Subject: Lock box for maintenance crews

Hello,

We supply safety gear to factories. When a crew works on a stopped machine, the keys of its isolation locks must stay out of reach until the last person has finished. We need a portable group lock box: the keys go in, the hinged lid shuts, and each worker's own padlock keeps it shut. We expect to sell 3,000 a year.

Crews are up to ten people, plus a leader who needs a separate place. Any single worker's padlock, in any place, must keep the keys in, even with the leader's lock off and somebody heaving at the lid. The padlocks are fixed: shackle 6 to 6.5 mm thick, 20 mm between the legs, 38 mm clear height; body about 42 wide, 45 tall and 20 thick. Keys have heads 20 to 30 mm wide and are 2 to 2.5 mm thick. A late key must go in without unlocking anything, and must not fall out again when the box is carried.

Between jobs the box stores spare padlocks: at least 2.5 litres and up to 5 kg. People snatch it up with one hand, so leave finger room of 65 x 18 mm. Empty, it should weigh no more than 1.8 kg. Without padlocks it must fit our shelf bays, 310 long, 110 wide and 200 mm high. On a bench the lid must stay open by itself. It is used indoors, in the dry, and must be red so that it is seen across a workshop.

A small sheet-metal shop will make it. They have ordinary press-brake tools and no budget for press dies, and nobody there can adjust each box by hand. The works cost should stay under 20 euros without padlocks.

Regards

---

**What the box has to withstand**

Full, it weighs 5 + 1.6 kg, or 65 N. Snatched up, I allow three times that: 200 N on the handle. I use the same 200 N for somebody heaving at a locked lid by its handle. The second case is the cunning one: latch open, one padlock on, and that padlock in the worst place.

**Decisions**

1. **Padlocks ring the lid's edge and the wall.** Each shackle goes down through the lid's top and out through the wall and the lid's skirt. The alternative is a pair of outward flanges with holes. They need about 16 mm a side, so in a 110 mm bay the body shrinks to 78 mm wide and about 2.7 litres, with more folds to pay for.

2. **The hinge lies across a short end.** Both long edges are then free for padlocks. With a hinge along a long edge, all ten places share the other one: 9 x 30 mm plus hole and margins is about 300 mm of a 310 mm bay. I put six places on each side at a pitch of 30 mm. Bodies turned 45 degrees then hang 21 mm apart, enough for 20 mm thick ones. The two spare places cost only laser time.

3. **The holes are 10 x 18 mm.** A key head of 20 mm can't leave through an empty one.

4. **One padlock near the hinge must still hold the keys.** The nearest place is 67.7 mm from the hinge axis, and the lid's far end is 253 mm from it, so play grows 3.74 times. With 18 mm holes in wall and skirt, a 6 mm shackle leaves 12 mm of play and the far end rises 45 mm, clear of the rim. I therefore end the wall's holes 3 mm lower at the two places nearest the hinge. Now 9 mm of play gives 34 mm of rise, and the 44 mm end skirt still laps the rim by 9 mm. The 15 mm hole passes a straight bar of 7 mm on the slant; a 14 mm hole would pass only 6.4 mm.

5. **Gaps are closed against keys.** The long skirts run 1 mm outside the walls. At the latch end, two hems on the end panel narrow the gap to 1.1 mm. The hems are 10 mm apart, which lets the catch's rivets pass but not a key's head. The lid lands on these hems at 147 mm; the other rims are at least 0.5 mm lower, so the hinge can't bind.

6. **The body is an L with a separate rear wall.** A one-piece U would have 146 mm walls on a 96 mm floor. In the last fold, the first wall would cross the line of the punch. So floor and front wall are one piece, and the rear wall laps a 14 mm lip. The end panels sit behind 14 mm flanges, which leaves 12 mm laps for spot welds.

7. **All the sheet that the shop cuts is DC01 steel: 1 mm for body and lid, 1.5 mm for the backing strip.** A plastic box loses on cost: a mould of, say, 30,000 euros would add 10 euros to each of the first year's boxes.

8. **A bought draw latch closes the lid.** A plain hasp would let the lid rattle and lift. The latch's two springs, 28 N/mm each and pressed in by 4 mm, pull 224 N. The latch end's share of the handle load is 100 N, so the lid stays down. An error of 0.7 mm in its position still leaves about 185 N, so latch and catch go into fixed rivet holes and nobody adjusts them. The leader's padlock goes through a 7 mm eye that stands through the shut lever.

9. **The lid falls open onto the bench.** A stay would cost money and work. The axis stands 5.7 mm outside the body's end, and the lid swings to 207 degrees, where its far end lies on the table. The skirt at the hinge is only 12 mm deep and ends above the axis; below it, it would swing into the end wall.

10. **The hinge pin is headed at both ends,** so it can't be drawn to get at the keys. The leaves are bought, rolled and already cranked, in bare 1.5 mm DC01 that takes the welds and the coat. The shop can't make them: an ordinary 8 mm die needs a flange of about 5.5 mm, too long to curl into a 4.4 mm bore, and a finished knuckle bars the punch from the crank.

11. **The handle is a 7 mm stainless bar, screwed on from inside.** Its screws are out of reach while the box is locked. At 200 N in the middle of a 92 mm span, taken as simply supported, 4,600 N·mm over 33.7 mm³ is 137 MPa, below the steel's proof stress of about 205 MPa. A 130 x 30 mm strip under the lid spreads the pull.

12. **Late keys drop through a 35 x 3 mm slot** near the latch end.

**Making**

- Shell, rear wall, latch panel and lid: laser cut and folded. The lid's corner seams are welded and dressed, so that the skirts share the handle's pull.
- End panel and backing strip: flat laser blanks.
- Pin: cropped wire, headed.
- Handle: bar bent twice, drilled, tapped, polished.
- Bought: two hinge leaves, latch with catch, four rivets, two M4 x 10 screws, two lock washers.
- Finish: red powder coat, about 70 microns, on the welded box.

**Assembly**

1. Spot weld the rear wall to the shell, then both end panels behind their flanges.
2. Pin the bare hinge leaves together and peen the pin.
3. Spot weld the backing strip and the lid leaf under the lid.
4. Place the lid with gauge pins through the padlock holes and clamp the body leaf. Open the lid and plug weld the leaf from inside. The knuckles leave no room for a spot-welding electrode outside.
5. Powder coat the box as one.
6. Screw on the handle, then rivet on latch and catch, which the oven would harm.

**Check against the brief**

- Ten workers and a leader: met, 12 places and one.
- One padlock holds the keys: met on geometry only while the lid stays straight, with 9 mm of lap for a 6 mm shackle. Strength isn't met, as one padlock holds only one side of the lid: 200 N on the handle puts about 380 N on the nearest padlock. At 48 mm off centre, that twists the lid with about 700 N on each lid-leaf knuckle: nearly 600 MPa in bending, where DC01 yields by 280. The hinge must become wider and thicker. The same pull at the lid's free end would put about 750 N on the padlock and 550 N on the hinge, so the new hinge must be sized for that too, then tested.
- Padlock fit: 6.5 mm shackles pass every place. The 38 mm clear height is to be tried with a sample in each, between neighbours: the model's padlocks have 41 mm and come off in turn. If one binds, the holes or their pitch must change. The leader's padlock is a shortfall: it reaches about 9 mm below the floor and leans on the bench. A higher latch would cut into the end skirt. This stays open: we need a latch with a higher eye, or the buyer's answer on whether it may lean.
- Late key: the largest fits, but can leave the same way if the box is turned over. The slot needs a baffle, which isn't in the model yet. Whether a key can still shake out past it is then to be tested.
- Storage: met, about 3.3 litres.
- Carrying 5 kg: to be tested at 200 N. The hinge's knuckles won't share the load evenly.
- Finger room: met, 72 x 20 mm.
- Mass: met, about 1.6 kg. Some 0.18 m² of 1 mm sheet is 1.4 kg, and the fittings add 0.2 kg.
- Shelf bay: met, 278 x 100 x 175 mm over hinge, latch eye and handle.
- Lid stays open on a bench: met. Held off the bench, the open lid has no such support, and a push on its handle could bend the hinge; the push it bears is still to be worked out.
- Red, indoors and dry: met. The hinge's bearing faces get little coat, so the box shouldn't be used in the wet.
- No adjustment: met. No press dies: met, as the hinge leaves are bought with their knuckles rolled.
- Cost under 20 euros: not costed; quotes must settle it before release. Plain sheet, the bought latch, fixed rivet holes and the missing stay serve it. The price of the hinge leaves counts toward it, with any tooling that their maker charges.

design.py (build123d, millimetres) builds the pieces and their assembly, and ends with product, the parts list, where each made piece names the folder of its shop programs. Its other words: bodies: what moves as one, the first standing still; joins: how the copies of a body hold; joints: a tree, each at 0 in the pose drawn; after: joints that move first; holds_by: the pair that keeps a setting, or hand, or load; stops: copies that meet at the end of a range; springs: their two ends; order: each copy with the way it comes from, and how far; show: about six seconds of the product at work; set: formed after fitting; slack: loose by nature, but captive; carries: the load of its use; yearly: how many are made in a year; spec: the ratings, loads, sizes and flows of such a product; aside: pushed off its place meanwhile.

FILE: design.py
"""Portable group lockout box: 12 padlock places round the lid, one on the latch."""
import math

from build123d import *


# Sheet
T = 1  # shell, end panels and lid
T_FITTING = 1.5  # hinge leaves and backing strip
BEND_R = 1  # inside radius in the 1 mm sheet
OUTER_R = BEND_R + T
RELIEF = OUTER_R + 0.3  # where bends meet; the floor's corners keep a small open notch
SEAM = 0.2  # gap where two flanges meet
MITRE = SEAM / math.sqrt(2)  # how far this gap sets each mitre back

# Body
LENGTH, DEPTH = 244, 96
SEAT = 147  # the lid lands on the latch panel's hems
HEIGHT = SEAT - 0.5  # the other rims lie lower, so that the hinge can't bind
FLANGE = 14
PANEL_X = LENGTH / 2 - T  # outer face of the end panels
PANEL_W, PANEL_H = DEPTH - 2 * OUTER_R, HEIGHT - OUTER_R - T_FITTING  # the lid leaf passes over the end panel
PANEL_CORNER = 2
HEM_R, HEM_LEG, HEM_W = 0.7, 6, 28  # two hems close the gap to the lid's end skirt against keys
HEM_GAP = 10  # between them, for the catch's rivets: narrower than a key's head
HEM_START = SEAT - T - HEM_R - OUTER_R  # above the panel's lower edge
HEM_SHOULDER = HEM_START - T / 2

# Lid
LID_LENGTH, LID_DEPTH = 251, 100
TOP = SEAT + T
SKIRT, HINGE_SKIRT = 44, 12  # the skirt at the latch end is as deep as the long ones
SKIRT_SLANT = 30  # length of the cut-away toward the hinge
KEY_SLOT_L, KEY_SLOT_W, KEY_SLOT_X = 35, 3, 100

# Padlock places, for safety padlocks with a shackle of 6 to 6.5 mm and 38 mm or more of clear height
HOLE_L, HOLE_W = 18, 10
PLACES, PITCH, FIRST_X = 6, 30, -60
PLACE_X = [FIRST_X + k * PITCH for k in range(PLACES)]
TOP_HOLE_Y = LID_DEPTH / 2 - 13.5
SIDE_HOLE_Z = TOP - 19
# Near the hinge the walls' holes end lower, so that with one padlock alone the end skirt still laps the rim by 9 mm
NEAR_PLACES, NEAR_HOLE_L = 2, 15

# Hinge
PIN_D, PIN_HEAD_D, PIN_HEAD_H = 4, 6, 1.2
BORE_R = PIN_D / 2 + 0.2  # room for the coat
KNUCKLE_R = BORE_R + T_FITTING
HINGE_X, HINGE_Z = -LENGTH / 2 - KNUCKLE_R - 2, 130.5  # it stands off the end, so that the open lid reaches the table
KNUCKLE_PITCH, KNUCKLE_PLAY = 13, 0.4
HINGE_W = 5 * KNUCKLE_PITCH - KNUCKLE_PLAY
CURL = 265  # degrees
CRANK, CRANK_R = 55, 1.5  # the leaves lean out to their knuckles: angle and inside radius
# Each leaf, from the axis: its middle plane, its far edge and the root of its knuckles; then its number of notches and its flange
BODY_LEAF = (-PANEL_X - T_FITTING / 2 - HINGE_X, 12, 4, 2, 0)
LID_LEAF = (T + T_FITTING / 2 - LID_LENGTH / 2 - HINGE_X, SEAT - T_FITTING / 2 - HINGE_Z, TOP - HINGE_SKIRT - HINGE_Z, 3, 20)
PLUG_WELD_D, PLUG_WELD_Z = 6, HINGE_Z - 7  # three holes in the end panel, welded shut onto the body leaf
LID_OPEN = 207  # degrees, where the lid's far end lies on the table

# Handle
BAR_D, HANDLE_SPAN, HANDLE_H, HANDLE_R = 7, 92, 27, 10
THREAD_D, TAP_DRILL, THREAD_DEPTH, DRILL_DEPTH = 4, 3.3, 8.5, 11  # M4
SCREW_L, SCREW_HOLE = 10, 4.5
STRIP_L, STRIP_W, PLATE_CORNER = 130, 30, 3  # spreads the handle's pull under the lid
LOCK_WASHER_D, LOCK_WASHER_BORE, LOCK_WASHER_T = 7.6, 4.1, 0.9  # DIN 127

# Bought spring-loaded toggle latch 60 x 31, measured from its lever's pivot and its back
LATCH_Z = TOP - SKIRT - 6  # the pivot lies just under the skirt
BASE_L, BASE_T, LEVER_L, LEVER_W, LEVER_T = 38, 1.5, 42, 15, 1.2
PIVOT_H, PIVOT_D, LEVER_R, LEVER_FOOT = 10, 3, 5.5, -26
CROSS_D, CROSS_X, CROSS_H, CROSS_T = 5, -8, 7.5, 2  # the cross bar that carries the bail: 2.5 mm past dead centre
WIRE_D, BAIL_REACH, BAIL_SPAN = 2.5, 17, 24
SPRING_D, SPRING_WIRE, SPRING_L = 7, 1.4, 17  # 8 active coils, 21 free, 14 solid, 28 N/mm each: together they pull 220 N
BAIL_RELAX, BAIL_GIVE = 3, 3  # the bail's slide from shut: to its crimps, and until the springs are solid
LATCH_HOLES = (-8, -32)
EYE_D = 7  # takes a 6.5 mm shackle
EYE_X, EYE_H, EYE_R = sum(LATCH_HOLES) / 2, PIVOT_H + LEVER_R + EYE_D / 2 + 1, EYE_D / 2 + 2

# The latch's own catch plate, measured from the centre of its hook
CATCH_T, CATCH_W, HOOK_R = 1.5, 14, 1.5
HOOK_LIP = 4.5  # higher than the bail can be forced against its springs
HOOK_Z = LATCH_Z + BAIL_REACH + HOOK_R - WIRE_D / 2
CATCH_RIVETS = (12, 24)

# Semi-tubular rivets 4 x 5, for latch and catch
RIVET_D, RIVET_HEAD_D, RIVET_HEAD_H, RIVET_HOLE = 4, 7, 1.2, 4.2
RIVET_BORE, RIVET_ROLL_D, RIVET_ROLL_H = 2.8, 6, 0.9

# Bought safety padlock, measured from the centre of the shackle's bow
SHACKLE_D, SHACKLE_R, SHACKLE_CLEAR = 6, 12.5, 41
SHORT_LEG, LONG_LEG, POP_UP = 6, 26, 10  # legs inside the body, and how far it opens
LOCK_W, LOCK_H, LOCK_T, LOCK_FACE = 42, 44, 18, 35.5
LOCK_TOP = SHACKLE_R - SHACKLE_D / 2 - SHACKLE_CLEAR
LOCK_NOTCH, LOCK_WAIST = 3, 2
RIBS, RIB_PITCH, RIB_R = 9, 3.5, 0.5
LABEL_W, LABEL_H, LABEL_DEPTH = 27.5, 29, 0.8
PLUG_D, KEYWAY_L, KEYWAY_W = 10, 7, 2
LOCK_AT, LOCK_LEAN = (8.1, -50.4, 143.5), (-31, -6, -45)  # how a padlock hangs in its place

UP = (Align.CENTER, Align.CENTER, Align.MIN)
DOWN = (Align.CENTER, Align.CENTER, Align.MAX)


def side_holes(length=HOLE_L, places=PLACE_X):
    """Upright padlock holes, in a plane parallel to the long walls; all begin at the same height."""
    with BuildSketch() as holes:
        with Locations(*[(x, SIDE_HOLE_Z - (HOLE_L - length) / 2) for x in places]):
            SlotOverall(length, HOLE_W, rotation=90)
    return holes.sketch


def near_holes():
    """The walls' short holes; a 7 mm bar still passes on the slant from the hole in the lid's top."""
    return side_holes(NEAR_HOLE_L, PLACE_X[:NEAR_PLACES])


def wall_holes():
    return near_holes() + side_holes(HOLE_L, PLACE_X[NEAR_PLACES:])


def make_shell():
    """Front wall and floor with mitred end flanges, and a lip at the back for the rear wall."""
    front, back = -DEPTH / 2, DEPTH / 2
    with BuildPart() as shell:
        with Locations((0, -T / 2)):
            Box(LENGTH, DEPTH - T, HEIGHT, align=UP)
        rim = shell.faces().sort_by(Axis.Z)[-1]
        fillet(shell.edges() - rim.edges(), OUTER_R)
        offset(amount=-T, openings=shell.faces().sort_by(Axis.Z)[-1])
        with Locations((0, FLANGE, FLANGE)):  # leaves the flanges and the lip
            Box(LENGTH, DEPTH, HEIGHT, align=UP, mode=Mode.SUBTRACT)
        with BuildSketch(Plane.YZ.offset(LENGTH / 2), Plane.YZ.offset(-LENGTH / 2)):
            with Locations((front, 0)):  # corner relief
                Rectangle(2 * RELIEF, 2 * RELIEF)
            with Locations((front + FLANGE / 2, FLANGE / 2)):  # front mitre
                Rectangle(2 * FLANGE, SEAM, rotation=45)
            heel = back - T - RELIEF  # rear mitre and relief
            Polygon((heel, 0), (back, 0), (back, FLANGE), (back - FLANGE - MITRE, FLANGE), (heel, T + RELIEF - MITRE), align=None)
        extrude(amount=RELIEF, both=True, mode=Mode.SUBTRACT)
        with BuildSketch(Plane.XZ):  # these holes lie behind the skirt's
            add(wall_holes())
        extrude(amount=DEPTH, mode=Mode.SUBTRACT)
    return shell.part


def make_rear_wall():
    """Its origin lies on the floor, under the middle of its outer face."""
    # One U with the shell would be too deep for the brake, so this wall is lapped on
    x = (LENGTH - T) / 2
    with BuildPart() as wall:
        with BuildSketch(Plane.XY.offset(OUTER_R)):
            with BuildLine():
                FilletPolyline((-x, -FLANGE), (-x, -T / 2), (x, -T / 2), (x, -FLANGE), radius=BEND_R + T / 2)
            trace(line_width=T)
        extrude(amount=HEIGHT - OUTER_R, dir=(0, 0, 1))
        with BuildSketch(Plane.YZ):  # mitres
            Polygon((0, MITRE), (-FLANGE, FLANGE + MITRE), (-FLANGE, MITRE), align=None)
        extrude(amount=LENGTH, both=True, mode=Mode.SUBTRACT)
        with BuildSketch(Plane.XZ):
            add(wall_holes())
        extrude(amount=T, mode=Mode.SUBTRACT)
    return wall.part


def panel_outline(height):
    """An end panel's face; its origin is the middle of the lower edge."""
    with BuildSketch() as outline:
        Rectangle(PANEL_W, height, align=(Align.CENTER, Align.MIN))
        fillet(outline.vertices().group_by(Axis.Y)[0], PANEL_CORNER)
    return outline.sketch


def latch_holes():
    with BuildSketch() as holes:
        with Locations(*[(0, LATCH_Z + hole - OUTER_R) for hole in LATCH_HOLES]):
            Circle(RIVET_HOLE / 2)
    return holes.sketch


def make_end_panel():
    with BuildPart() as panel:
        with BuildSketch():
            add(panel_outline(PANEL_H))
            with Locations((0, PLUG_WELD_Z - OUTER_R)), GridLocations(2 * KNUCKLE_PITCH, 0, 3, 1):  # the weld metal isn't drawn
                Circle(PLUG_WELD_D / 2, mode=Mode.SUBTRACT)
        extrude(amount=T)
    return panel.part


def make_latch_panel():
    """Pierced for the latch, with two hems turned outward."""
    middle = HEM_R + T / 2
    with BuildPart() as panel:
        with BuildSketch(Plane.YZ.offset(HEM_GAP / 2)):
            with BuildLine():
                Line((HEM_SHOULDER, T / 2), (HEM_START, T / 2))
                fold = CenterArc((HEM_START, T + HEM_R), middle, -90, 180)
                PolarLine(fold @ 1, HEM_LEG, 180)
            trace(line_width=T)
        extrude(amount=HEM_W, dir=(1, 0, 0))
        mirror(about=Plane.YZ)
        with BuildSketch():
            add(panel_outline(HEM_SHOULDER))
            add(latch_holes(), mode=Mode.SUBTRACT)
        extrude(amount=T)
    return panel.part


def lid_openings():
    """The key slot and the holes for the handle's screws."""
    with BuildSketch() as holes:
        with Locations((KEY_SLOT_X, 0)):
            SlotOverall(KEY_SLOT_L, KEY_SLOT_W, rotation=90)
        with GridLocations(HANDLE_SPAN, 0, 2, 1):
            Circle(SCREW_HOLE / 2)
    return holes.sketch


def make_lid():
    """A top with four skirts; the long ones cover the ends of the short ones."""
    end = LID_LENGTH / 2
    with BuildPart() as lid:
        with Locations((0, 0, TOP)):
            Box(LID_LENGTH, LID_DEPTH, SKIRT, align=DOWN)
        fillet(lid.edges().group_by(Axis.Z)[-1], OUTER_R)
        with Locations((0, 0, SEAT)):
            room = Box(LID_LENGTH - 2 * T, LID_DEPTH - 2 * T, SKIRT, align=DOWN, mode=Mode.PRIVATE)
        add(room.fillet(BEND_R, room.edges().group_by(Axis.Z)[-1]), mode=Mode.SUBTRACT)
        with BuildSketch(Plane.XZ):  # cut-away toward the hinge, and the skirts' holes
            Polygon((-end, TOP - HINGE_SKIRT), (-end, TOP - SKIRT), (T - end + SKIRT_SLANT, TOP - SKIRT), (T - end, TOP - HINGE_SKIRT), align=None)
            add(side_holes())
        extrude(amount=LID_DEPTH, both=True, mode=Mode.SUBTRACT)
        with BuildSketch(Plane.XY.offset(TOP)):
            with Locations(*[(x, side * TOP_HOLE_Y) for x in PLACE_X for side in (-1, 1)]):  # padlock holes
                SlotOverall(HOLE_L, HOLE_W, rotation=90)
            add(lid_openings())
        extrude(amount=-T, mode=Mode.SUBTRACT)
        with Locations(*[Location((LID_LENGTH / 2, 0, HOOK_Z + z), (0, 90, 0)) for z in CATCH_RIVETS]):
            Hole(RIVET_HOLE / 2, T)
        # The mitred corners and their seams are welded shut and dressed, to pass the handle's pull on; the weld metal isn't drawn
        with BuildSketch(Plane.XY.offset(TOP - OUTER_R)):
            with GridLocations(LID_LENGTH, LID_DEPTH, 2, 2):
                Rectangle(2 * T, 2 * (T + SEAM))
        extrude(amount=OUTER_R, taper=-30, mode=Mode.SUBTRACT)
        with Locations((0, 0, TOP)), GridLocations(LID_LENGTH, LID_DEPTH - 2 * T - SEAM, 2, 2):
            Box(2 * T, SEAM, SKIRT, align=DOWN, mode=Mode.SUBTRACT)
    return lid.part


def crank_line(x, length):
    """A leaf's middle plane: its far edge, the crank, and the start of the curl."""
    middle = BORE_R + T_FITTING / 2
    cos, sin = math.cos(math.radians(CRANK)), math.sin(math.radians(CRANK))
    return Vector(x, -length), Vector(x, (middle - x * cos) / sin), Vector(middle * cos, middle * sin)


def hinge_leaf(x, length, root, notches, flange):
    """A bought leaf, rolled and cranked, that hangs from its knuckles, about the y axis; a flange gives its spot welds room."""
    tip = [(x + flange, -length)] if flange else []
    with BuildPart() as leaf:
        with BuildSketch(Plane.XZ):
            with BuildLine():
                FilletPolyline(*tip, *crank_line(x, length), radius=CRANK_R + T_FITTING / 2)
                CenterArc((0, 0), BORE_R + T_FITTING / 2, CRANK, CURL)
            trace(line_width=T_FITTING)
        extrude(amount=HINGE_W / 2, both=True)
        with Locations((0, 0, -root)), GridLocations(0, 2 * KNUCKLE_PITCH, 1, notches):
            Box(4 * KNUCKLE_R, KNUCKLE_PITCH + KNUCKLE_PLAY, 4 * KNUCKLE_R, align=UP, mode=Mode.SUBTRACT)
    return leaf.part


def make_body_leaf():
    return hinge_leaf(*BODY_LEAF)


def make_lid_leaf():
    return hinge_leaf(*LID_LEAF)


def make_hinge_pin():
    """Headed wire; the second head is peened in the loose, bare hinge, so that the pin can't be drawn."""
    with BuildPart() as pin:
        Cylinder(PIN_D / 2, HINGE_W)
        with Locations((0, 0, HINGE_W / 2)):
            Cylinder(PIN_HEAD_D / 2, PIN_HEAD_H, align=UP)
        with Locations((0, 0, -HINGE_W / 2)):
            Cylinder(PIN_HEAD_D / 2, PIN_HEAD_H, align=DOWN)
    return pin.part


def make_catch():
    """A rigid hook; its back lies on z = 0."""
    top = CATCH_RIVETS[1] + CATCH_W / 2 - 1
    with BuildPart() as catch:
        with BuildSketch(Plane.XZ):
            with BuildLine():
                hook = CenterArc((0, CATCH_T + HOOK_R), HOOK_R + CATCH_T / 2, 90, 180)
                PolarLine(hook @ 0, HOOK_LIP, 0)
                PolarLine(hook @ 1, top, 0)
            trace(line_width=CATCH_T)
        extrude(amount=CATCH_W / 2, both=True)
        fillet(catch.edges().filter_by(Axis.Z).group_by(Axis.X)[-1], CATCH_W / 3)
        with Locations(*[(x, 0) for x in CATCH_RIVETS]):
            Hole(RIVET_HOLE / 2)
    return catch.part


def make_handle():
    x, z = HANDLE_SPAN / 2, HANDLE_H - BAR_D / 2
    with BuildPart() as handle:
        with BuildLine(Plane.XZ):
            FilletPolyline((-x, 0), (-x, z), (x, z), (x, 0), radius=HANDLE_R)
        with BuildSketch(Plane.XY):
            with Locations((-x, 0)):
                Circle(BAR_D / 2)
        sweep()
        with GridLocations(HANDLE_SPAN, 0, 2, 1):
            Cylinder(THREAD_D / 2, THREAD_DEPTH, align=UP, mode=Mode.SUBTRACT)
            Cylinder(TAP_DRILL / 2, DRILL_DEPTH, align=UP, mode=Mode.SUBTRACT)
    return handle.part


def make_backing_strip():
    with BuildPart() as strip:
        with BuildSketch():
            RectangleRounded(STRIP_L, STRIP_W, PLATE_CORNER)
            with GridLocations(HANDLE_SPAN, 0, 2, 1):
                Circle(SCREW_HOLE / 2, mode=Mode.SUBTRACT)
        extrude(amount=T_FITTING)
    return strip.part


def make_screw():
    """ISO 7045 M4 pan head."""
    head_d, head_h = 8, 3.1
    with BuildPart() as screw:
        Cylinder(head_d / 2, head_h, align=UP)
        fillet(screw.edges().sort_by(Axis.Z)[-1], head_h / 2)
        Cylinder(THREAD_D / 2, SCREW_L, align=DOWN)
        with Locations((0, 0, head_h)):
            for turn in (0, 90):
                Box(4.4, 1, 2, rotation=(0, 0, turn), align=DOWN, mode=Mode.SUBTRACT)
    return screw.part


def make_lock_washer():
    with BuildPart() as washer:
        Cylinder(LOCK_WASHER_D / 2, LOCK_WASHER_T, align=UP)
        Hole(LOCK_WASHER_BORE / 2)
    return washer.part


def make_rivet():
    """Semi-tubular, as set through the catch or the latch's base and one sheet."""
    grip = T + CATCH_T
    with BuildPart() as rivet:
        Cylinder(RIVET_HEAD_D / 2, RIVET_HEAD_H, align=UP)
        fillet(rivet.edges().sort_by(Axis.Z)[-1], 0.75 * RIVET_HEAD_H)
        Cylinder(RIVET_D / 2, grip, align=DOWN)
        with Locations((0, 0, -grip)):
            Cylinder(RIVET_ROLL_D / 2, RIVET_ROLL_H, align=DOWN)
            Cylinder(RIVET_BORE / 2, 2 * RIVET_ROLL_H, mode=Mode.SUBTRACT)
    return rivet.part


def make_latch_base():
    wide, ear = LEVER_W - 2 * LEVER_T - 0.3, LEVER_R - LEVER_T - 0.3
    with BuildPart() as base:
        with BuildSketch(Plane.XZ):  # two ears carry the pivot
            with Locations((0, PIVOT_H)):
                Circle(ear)
            Rectangle(2 * ear, PIVOT_H, align=(Align.CENTER, Align.MIN))
        extrude(amount=wide / 2, both=True)
        Box(2 * ear, wide - 2 * BASE_T, 2 * PIVOT_H, align=UP, mode=Mode.SUBTRACT)
        with Locations(((ear - BASE_L) / 2, 0)):
            Box(BASE_L + ear, LEVER_W, BASE_T, align=UP)
        fillet(base.edges().filter_by(Axis.Z).group_by(Axis.X)[0], wide / 3)
        with Locations(*[(x, 0) for x in LATCH_HOLES]):
            Hole(RIVET_HOLE / 2)
        with Locations(Location((0, 0, PIVOT_H), (90, 0, 0))):  # the pivot rivet
            Cylinder(PIVOT_D / 2, LEVER_W + 1.4)
            with Locations((0, 0, LEVER_W / 2 + 0.4), (0, 0, -LEVER_W / 2 - 0.4)):
                Cylinder(0.8 * PIVOT_D, 0.6)
        with BuildSketch(Plane.XZ):  # the padlock eye stands through the lever
            with Locations((EYE_X, EYE_H)):
                Circle(EYE_R)
                Rectangle(2 * EYE_R, EYE_H, align=(Align.CENTER, Align.MAX))
                Circle(EYE_D / 2, mode=Mode.SUBTRACT)
        extrude(amount=BASE_T / 2, both=True)
    return base.part


def make_latch_lever():
    """Shut, its flanges stand on the base."""
    top, heel, knee = PIVOT_H + LEVER_R, -0.75 * LEVER_L, -0.85 * LEVER_L
    with BuildPart() as lever:
        with BuildSketch(Plane.XZ):  # the flanges
            with BuildLine():
                nose = CenterArc((0, PIVOT_H), LEVER_R, -90, 180)
                Polyline(nose @ 1, (heel, top), (heel, top - LEVER_T), (LEVER_FOOT, BASE_T), (EYE_X, BASE_T), nose @ 0)
            make_face()
            with Locations((0, PIVOT_H)):
                Circle(PIVOT_D / 2 + 0.05, mode=Mode.SUBTRACT)
            with Locations((CROSS_X, CROSS_H)):
                Circle(CROSS_D / 2 + 0.05, mode=Mode.SUBTRACT)
        extrude(amount=LEVER_W / 2, both=True)
        Box(2 * LEVER_L, LEVER_W - 2 * LEVER_T, top - LEVER_T, align=UP, mode=Mode.SUBTRACT)
        with Locations((-PIVOT_D, 0)):  # the web ends behind the pivot
            Box(LEVER_L, LEVER_W - 2 * LEVER_T, top, align=(Align.MIN, Align.CENTER, Align.MIN), mode=Mode.SUBTRACT)
        with BuildSketch(Plane.XZ):  # finger tab
            Polygon((heel, top), (knee, top), (-LEVER_L, top + 2 * LEVER_T), (-LEVER_L, top + LEVER_T), (knee, top - LEVER_T), (heel, top - LEVER_T), align=None)
        extrude(amount=LEVER_W / 2, both=True)
        with Locations((EYE_X - 1, 0, top)):  # slot for the eye
            Box(2 * EYE_R + 5, BASE_T + 1, 4 * LEVER_T, mode=Mode.SUBTRACT)
    return lever.part


def make_latch_bar():
    """The cross bar turns in the lever; the bail's legs slide through its flattened ends."""
    with BuildPart() as bar:
        Box(CROSS_T, BAIL_SPAN + SPRING_D, SPRING_D)
        Box(CROSS_T, LEVER_W + 0.4, SPRING_D, mode=Mode.SUBTRACT)
        Cylinder(CROSS_D / 2, LEVER_W + 1, rotation=(90, 0, 0))
        with GridLocations(0, BAIL_SPAN, 1, 2):
            Cylinder(WIRE_D / 2 + 0.1, CROSS_T, rotation=(0, 90, 0), mode=Mode.SUBTRACT)
    return bar.part


def make_latch_bail():
    """A wire U; each leg has a crimp ahead of the cross bar, and a riveted washer for its spring. Its origin is the cross bar's."""
    y, front, back = BAIL_SPAN / 2, BAIL_REACH - CROSS_X, -CROSS_T / 2 - SPRING_L
    with BuildPart() as bail:
        with BuildLine():
            FilletPolyline((back, -y), (front, -y), (front, y), (back, y), radius=1.3 * WIRE_D)
        with BuildSketch(Plane.YZ.offset(back)):
            with Locations((-y, 0)):
                Circle(WIRE_D / 2)
        sweep()
        with GridLocations(0, BAIL_SPAN, 1, 2):
            with Locations(Location((back, 0), (0, 90, 0))):
                Cylinder(SPRING_D / 2, LEVER_T, align=DOWN)
            with Locations(Location((CROSS_T / 2 + BAIL_RELAX, 0), (0, 90, 0))):
                Box(1.5 * WIRE_D, WIRE_D / 2, WIRE_D, align=UP)
    return bail.part


def make_latch_spring():
    with BuildPart() as spring:
        Cylinder(SPRING_D / 2, SPRING_L, align=UP)
        Hole(SPRING_D / 2 - SPRING_WIRE)
    return spring.part


def make_shackle():
    with BuildPart() as shackle:
        with BuildLine(Plane.XZ):
            Line((-SHACKLE_R, LOCK_TOP - SHORT_LEG), (-SHACKLE_R, 0))
            CenterArc((0, 0), SHACKLE_R, 180, -180)
            Line((SHACKLE_R, 0), (SHACKLE_R, LOCK_TOP - LONG_LEG))
        with BuildSketch(Plane.XY.offset(LOCK_TOP - SHORT_LEG)):
            with Locations((-SHACKLE_R, 0)):
                Circle(SHACKLE_D / 2)
        sweep()
    return shackle.part

def make_padlock_body():
    """Waisted, ribbed flanks and a label recess in each face."""
    face, flank, end = LOCK_FACE / 2, LOCK_W / 2, LOCK_H / 2
    with BuildPart() as body:
        with BuildSketch(Plane.XZ):
            with BuildLine():
                Line((0, end), (face, end))
                SagittaArc((face, end), (flank, end - LOCK_NOTCH), -0.4)
                waist = SagittaArc((flank, end - LOCK_NOTCH), (flank, LOCK_NOTCH - end), -LOCK_WAIST)
                SagittaArc((flank, LOCK_NOTCH - end), (face, -end), -0.4)
                Polyline((face, -end), (0, -end), (0, end))
            make_face()
            with Locations(*[waist @ (0.5 + (k - RIBS // 2) * RIB_PITCH / waist.length) for k in range(RIBS)]):
                Circle(RIB_R)
            mirror(about=Plane.YZ)
        extrude(amount=LOCK_T / 2, both=True)
        with BuildSketch() as plan:
            Rectangle(LOCK_W, LOCK_T)
            chamfer(plan.vertices(), flank - face)
        extrude(amount=end, both=True, mode=Mode.INTERSECT)
        with GridLocations(0, LOCK_T, 1, 2):
            Box(LABEL_W, 2 * LABEL_DEPTH, LABEL_H, mode=Mode.SUBTRACT)
        for side, leg in ((-1, SHORT_LEG), (1, LONG_LEG)):
            with Locations((side * SHACKLE_R, 0, end)):
                Hole(SHACKLE_D / 2 + 0.1, leg)
        with Locations((0, 0, -end)):  # the cylinder's face and keyway
            Cylinder(PLUG_D / 2, 1, align=UP, mode=Mode.SUBTRACT)
            Box(KEYWAY_L, KEYWAY_W, end, align=UP, mode=Mode.SUBTRACT)
    return body.part


HINGE = Location((HINGE_X, 0, HINGE_Z))
LATCH = Location(Plane((PANEL_X, 0, LATCH_Z), x_dir=(0, 0, 1), z_dir=(1, 0, 0)))
CATCH = Location(Plane((LID_LENGTH / 2, 0, HOOK_Z), x_dir=(0, 0, 1), z_dir=(1, 0, 0)))
CROSS_BAR = LATCH * Pos(CROSS_X, 0, CROSS_H)
SPRINGS = [CROSS_BAR * Location((-CROSS_T / 2, side * BAIL_SPAN / 2), (0, -90, 0)) for side in (-1, 1)]
RIVETS = [CATCH * Pos(x, 0, CATCH_T) for x in CATCH_RIVETS] + [LATCH * Pos(x, 0, BASE_T) for x in LATCH_HOLES]
HANDLE_FEET = [Location((side * HANDLE_SPAN / 2, 0, SEAT - T_FITTING), (180, 0, 0)) for side in (-1, 1)]
LOCKS = {colour: Pos(x, 0, 0) * Location(LOCK_AT, LOCK_LEAN) for colour, x in zip(("Red", "Yellow", "Blue"), PLACE_X[-3:])}
LOCK_BODY = Pos(0, 0, LOCK_TOP - LOCK_H / 2)

if __name__ == "__main__":
    screw, lock_washer, rivet, spring = make_screw(), make_lock_washer(), make_rivet(), make_latch_spring()
    shackle, padlock_body = make_shackle(), make_padlock_body()
    assembly = Compound(children=[
        Location() * make_shell(),  # Shell-1
        Pos(0, DEPTH / 2, 0) * make_rear_wall(),  # Rear wall-1
        Location(Plane.YZ) * Pos(0, OUTER_R, -PANEL_X) * make_end_panel(),  # End panel-1
        Location(Plane.YZ) * Pos(0, OUTER_R, PANEL_X - T) * make_latch_panel(),  # Latch panel-1
        Location() * make_lid(),  # Lid-1
        HINGE * make_body_leaf(),  # Body leaf-1
        HINGE * Rot(180, 0, 0) * make_lid_leaf(),  # Lid leaf-1
        HINGE * Rot(90, 0, 0) * make_hinge_pin(),  # Hinge pin-1
        CATCH * make_catch(),  # Catch-1
        *[place * rivet for place in RIVETS],  # Rivet
        Pos(0, 0, TOP) * make_handle(),  # Handle-1
        Pos(0, 0, SEAT - T_FITTING) * make_backing_strip(),  # Backing strip-1
        *[foot * lock_washer for foot in HANDLE_FEET],  # Lock washer
        *[foot * Pos(0, 0, LOCK_WASHER_T) * screw for foot in HANDLE_FEET],  # Screw
        LATCH * make_latch_base(),  # Latch base-1
        LATCH * make_latch_lever(),  # Latch lever-1
        CROSS_BAR * make_latch_bar(),  # Latch bar-1
        CROSS_BAR * make_latch_bail(),  # Latch bail-1
        *[place * spring for place in SPRINGS],  # Latch spring
        *[lock * shackle for lock in LOCKS.values()],  # Shackle
        LOCKS["Red"] * LOCK_BODY * padlock_body,  # Red padlock-1
        LOCKS["Yellow"] * LOCK_BODY * padlock_body,  # Yellow padlock-1
        LOCKS["Blue"] * LOCK_BODY * padlock_body,  # Blue padlock-1
    ])


def point(place, *xyz):
    return list((place * Pos(*xyz)).position)


def in_hook(lever):
    """The latch's joint values with the bail in the hook: the springs relax, then its end rises along the catch."""
    bar = Vector(CROSS_X, CROSS_H - PIVOT_H).rotate(Axis.Z, -lever)
    out, shut = bar.Y + PIVOT_H - CROSS_H, BAIL_REACH - CROSS_X
    length = max(math.hypot(BAIL_REACH - bar.X, out), shut - BAIL_RELAX)
    return {"lever": lever, "cross bar": lever - math.degrees(math.asin(out / length)), "bail": length - shut}


def taken_off(colours):
    """The joint values at which these padlocks are open and off the box."""
    moves = {"padlock.slide": POP_UP, "padlock.turn": SWIVEL, "shackle.turn": SQUARE_UP, "shackle.slide": LIFT_OFF}
    return {f"{colour} {joint}": value for colour in colours for joint, value in moves.items()}


def padlock_joints(k, colour):
    """The body drops and swivels on the long leg; then the short leg is drawn up out of the holes."""
    body, shackle = f"{colour} padlock", f"{colour} shackle"
    popped = {**taken_off(list(LOCKS)[:k]), f"{body}.slide": POP_UP}
    return [
        # Key, cam and locking balls are inside the bought padlock; the balls hold it shut
        {"name": body, "type": "turn-slide", "on": shackle, "moves": body, "at": point(LOCKS[colour], SHACKLE_R, 0, LOCK_TOP), "axis": list(-LEG),
         "range": {"slide": [0, POP_UP], "turn": [SWIVEL, 0]}, "after": popped, "holds_by": [f"{body}-1", f"Shackle-{k + 1}"]},
        {"name": shackle, "type": "turn-slide", "on": "box", "moves": shackle, "at": point(LOCKS[colour], -SHACKLE_R, 0, 0), "axis": list(LEG),
         "range": {"slide": [0, LIFT_OFF], "turn": [SQUARE_UP, 0]}, "after": {**popped, f"{body}.turn": SWIVEL, f"{shackle}.turn": SQUARE_UP},
         "comes_out": True, "slack": True, "holds_by": "hand"},
    ]


RED = "#b42a16 paint"  # powder coat, on the welded and hinged box
LATCH_UNIT = {"bought": "spring-loaded toggle latch 60 x 31, 7 mm padlock eye, zinc steel, springs 2 x 28 N/mm, pulls 220 N, holds 500 N",
              "material": "zinc steel", "finish": "zinc steel"}
PADLOCK_UNIT = {"bought": "safety lockout padlock, nylon body 42 x 44, 6 mm steel shackle"}
LEG = Plane(LOCKS["Red"]).z_dir  # up along the shackles' legs
LEVER_OPEN = 140
UNLATCHED = {"lever": LEVER_OPEN, "cross bar": LEVER_OPEN, "bail": -BAIL_RELAX}
SWIVEL, SQUARE_UP, LIFT_OFF = -120, -30, 360

product = {
    "name": "Group lockout box",
    "yearly": 3000,
    "pieces": {
        "Shell": {"folder": "shell", "material": "steel DC01", "finish": RED},
        "Rear wall": {"folder": "rear_wall", "material": "steel DC01", "finish": RED},
        "End panel": {"folder": "end_panel", "material": "steel DC01", "finish": RED},
        "Latch panel": {"folder": "latch_panel", "material": "steel DC01", "finish": RED},
        "Lid": {"folder": "lid", "material": "steel DC01", "finish": RED},
        "Body leaf": {"bought": "hinge leaf made to order, 64.6 wide, 1.5 mm bare steel, 3 rolled knuckles with 4.4 mm bore, cranked 55 degrees",
                      "material": "steel DC01", "finish": RED},
        "Lid leaf": {"bought": "hinge leaf made to order, 64.6 wide, 1.5 mm bare steel, 2 rolled knuckles with 4.4 mm bore, cranked 55 degrees, 20 mm flange",
                     "material": "steel DC01", "finish": RED},
        "Backing strip": {"folder": "backing_strip", "material": "steel DC01", "finish": RED},
        "Hinge pin": {"folder": "hinge_pin", "material": "cold-heading steel C10C", "finish": RED, "set": True},
        "Handle": {"folder": "handle", "material": "stainless steel 304", "finish": "stainless steel"},
        "Screw": {"bought": f"ISO7045 M{THREAD_D}x{SCREW_L}"},
        "Lock washer": {"bought": "spring lock washer M4, DIN 127 B, 4.1 x 7.6 x 0.9", "material": "zinc steel", "finish": "zinc steel"},
        "Rivet": {"bought": "semi-tubular rivet 4 x 5, oval head, steel, grips 2.6", "material": "zinc steel", "finish": "zinc steel", "set": True},
        "Catch": {"bought": "catch plate for toggle latch, 14 x 1.5, zinc steel, 500 N", "material": "zinc steel", "finish": "zinc steel"},
        "Latch base": LATCH_UNIT,
        "Latch lever": LATCH_UNIT,
        "Latch bar": LATCH_UNIT,
        "Latch bail": LATCH_UNIT,
        "Latch spring": {**LATCH_UNIT, "material": "spring steel", "grams": 2},
        "Shackle": {**PADLOCK_UNIT, "material": "steel", "finish": "chrome", "grams": 30},
        "Red padlock": {**PADLOCK_UNIT, "material": "PA6-GF30", "finish": "#b02c18 plastic", "grams": 55},
        "Yellow padlock": {**PADLOCK_UNIT, "material": "PA6-GF30", "finish": "#dcd83a plastic", "grams": 55},
        "Blue padlock": {**PADLOCK_UNIT, "material": "PA6-GF30", "finish": "#0a54b8 plastic", "grams": 55},
    },
    "bodies": {
        "box": ["Shell-1"],
        "lid": ["Lid-1", "Lid leaf-1", "Catch-1", "Handle-1", "Backing strip-1", *[f"{piece}-{k}" for piece in ("Rivet", "Lock washer", "Screw") for k in (1, 2)]],
        "lever": ["Latch lever-1"],
        "cross bar": ["Latch bar-1", "Latch spring-1", "Latch spring-2"],
        "bail": ["Latch bail-1"],
        **{f"{colour} shackle": [f"Shackle-{k}"] for k, colour in enumerate(LOCKS, 1)},
        **{f"{colour} padlock": [f"{colour} padlock-1"] for colour in LOCKS},
    },
    "joins": [
        ["Rear wall-1", "Shell-1", "weld"],  # the welds between pieces are spot welds
        *[[panel, wall, "weld"] for panel in ("End panel-1", "Latch panel-1") for wall in ("Shell-1", "Rear wall-1")],
        ["Body leaf-1", "End panel-1", "weld"],  # but these are plug welds, from inside
        ["Lid leaf-1", "Lid-1", "weld"],
        ["Backing strip-1", "Lid-1", "weld"],
        *[[f"Rivet-{k}", sheet, "stake"] for k, sheet in enumerate(["Lid-1"] * 2 + ["Latch panel-1"] * 2, 1)],
        ["Hinge pin-1", "Body leaf-1", "stake"],
    ],
    "joints": [
        {"name": "lid", "type": "hinge", "on": "box", "moves": "lid", "at": point(HINGE, 0, 0, 0), "axis": [0, -1, 0], "range": [0, LID_OPEN],
         "after": {**taken_off(LOCKS), **UNLATCHED}, "holds_by": "hand"},
        # Cross bar and bail follow the lever while the bail lies in the hook. Past dead centre, the springs hold the lever against its base
        {"name": "lever", "type": "hinge", "on": "box", "moves": "lever", "at": point(LATCH, 0, 0, PIVOT_H), "axis": [0, -1, 0], "range": [0, LEVER_OPEN],
         "holds_by": ["Latch bail-1", "Catch-1"]},
        {"name": "cross bar", "type": "hinge", "on": "lever", "moves": "cross bar", "at": point(CROSS_BAR, 0, 0, 0), "axis": [0, 1, 0], "slack": True},
        {"name": "bail", "type": "slide", "on": "cross bar", "moves": "bail", "at": point(CROSS_BAR, 0, 0, 0), "axis": [0, 0, 1], "range": [-BAIL_RELAX, BAIL_GIVE],
         "after": UNLATCHED},
        *[joint for k, colour in enumerate(LOCKS) for joint in padlock_joints(k, colour)],
    ],
    "springs": [{"copy": f"Latch spring-{k}", "from": ["cross bar", point(place, 0, 0, 0)], "to": ["bail", point(place, 0, 0, SPRING_L)]}
                for k, place in enumerate(SPRINGS, 1)],
    "stops": [
        {"joint": "lid", "at": 0, "between": ["Lid-1", "Latch panel-1"]},  # fully open, the lid lies on the table
        {"joint": "lever", "at": 0, "between": ["Latch lever-1", "Latch base-1"]},
        {"joint": "bail", "at": -BAIL_RELAX, "between": ["Latch bail-1", "Latch bar-1"]},
    ],
    "order": [
        {"put": ["Shell-1"]},
        {"put": ["Rear wall-1"], "from": [0, 1, 0], "travel": 20},
        {"put": ["End panel-1", "Latch panel-1"], "from": [0, 0, 1], "travel": HEIGHT},
        {"group": "hinge", "steps": [
            {"put": ["Body leaf-1"]},
            {"put": ["Lid leaf-1"], "from": [0, 0, 1], "travel": 30},
            {"put": ["Hinge pin-1"], "from": [0, -1, 0], "travel": 80}]},
        {"group": "lid", "steps": [
            {"put": ["Lid-1"]},
            {"put": ["Backing strip-1"], "from": [0, 0, -1], "travel": 50},
            {"put": ["@hinge"], "from": [0, 0, -1], "travel": 50}]},
        # Gauge pins in the padlock holes place the lid, and the body leaf is clamped, then welded with the lid open
        {"put": ["@lid"], "from": [0, 0, 1], "travel": 70},
        # The box is powder coated as one; screws and rivets go in afterwards, with the lid open
        {"put": ["Handle-1"], "from": [0, 0, 1], "travel": 20},
        *[{"put": [f"{piece}-1", f"{piece}-2"], "from": [0, 0, -1], "travel": 50} for piece in ("Lock washer", "Screw")],
        # Lever and bail are swung clear on their pivots
        {"put": ["Latch base-1", "Latch lever-1", "Latch bar-1", "Latch bail-1", "Latch spring-1", "Latch spring-2"], "from": [1, 0, 0], "travel": 20},
        {"put": ["Rivet-3", "Rivet-4"], "from": [1, 0, 0], "travel": 30, "aside": {"Latch lever-1": [40, 0, 50], "Latch bar-1": [40, 0, 50]}},
        {"put": ["Catch-1"], "from": [1, 0, 0], "travel": 20, "aside": {"Latch bail-1": [40, 0, 50]}},
        {"put": ["Rivet-1", "Rivet-2"], "from": [1, 0, 0], "travel": 20},
        # The users hang each padlock on whole: its body stays on the long leg, swivels round and is pushed shut
        {"put": ["Shackle-1", "Shackle-2", "Shackle-3"], "from": list(LEG), "travel": 80},
        *[{"put": [f"{colour} padlock-1"], "from": list(-LEG), "travel": 40} for colour in LOCKS],
    ],
    "carries": [{"on": ["Shell-1"], "newtons": 50}],
    "spec": {"loads": [{"on": "Handle-1", "newtons": 200, "way": [0, 0, 1]}]},
    "show": [
        {"move": {f"{colour} padlock.slide": POP_UP for colour in LOCKS}, "seconds": 0.5},
        {"move": {f"{colour} padlock.turn": SWIVEL for colour in LOCKS}, "seconds": 1},
        {"move": {f"{colour} shackle.turn": SQUARE_UP for colour in LOCKS}, "seconds": 0.5},
        {"move": {f"{colour} shackle.slide": LIFT_OFF for colour in LOCKS}, "seconds": 1},
        *[{"move": in_hook(angle), "seconds": 0.07, "steady": True} for angle in range(10, LEVER_OPEN + 1, 10)],
        {"move": UNLATCHED, "seconds": 0.3},
        {"move": {"lid": 110}, "seconds": 1.8},
    ],
}
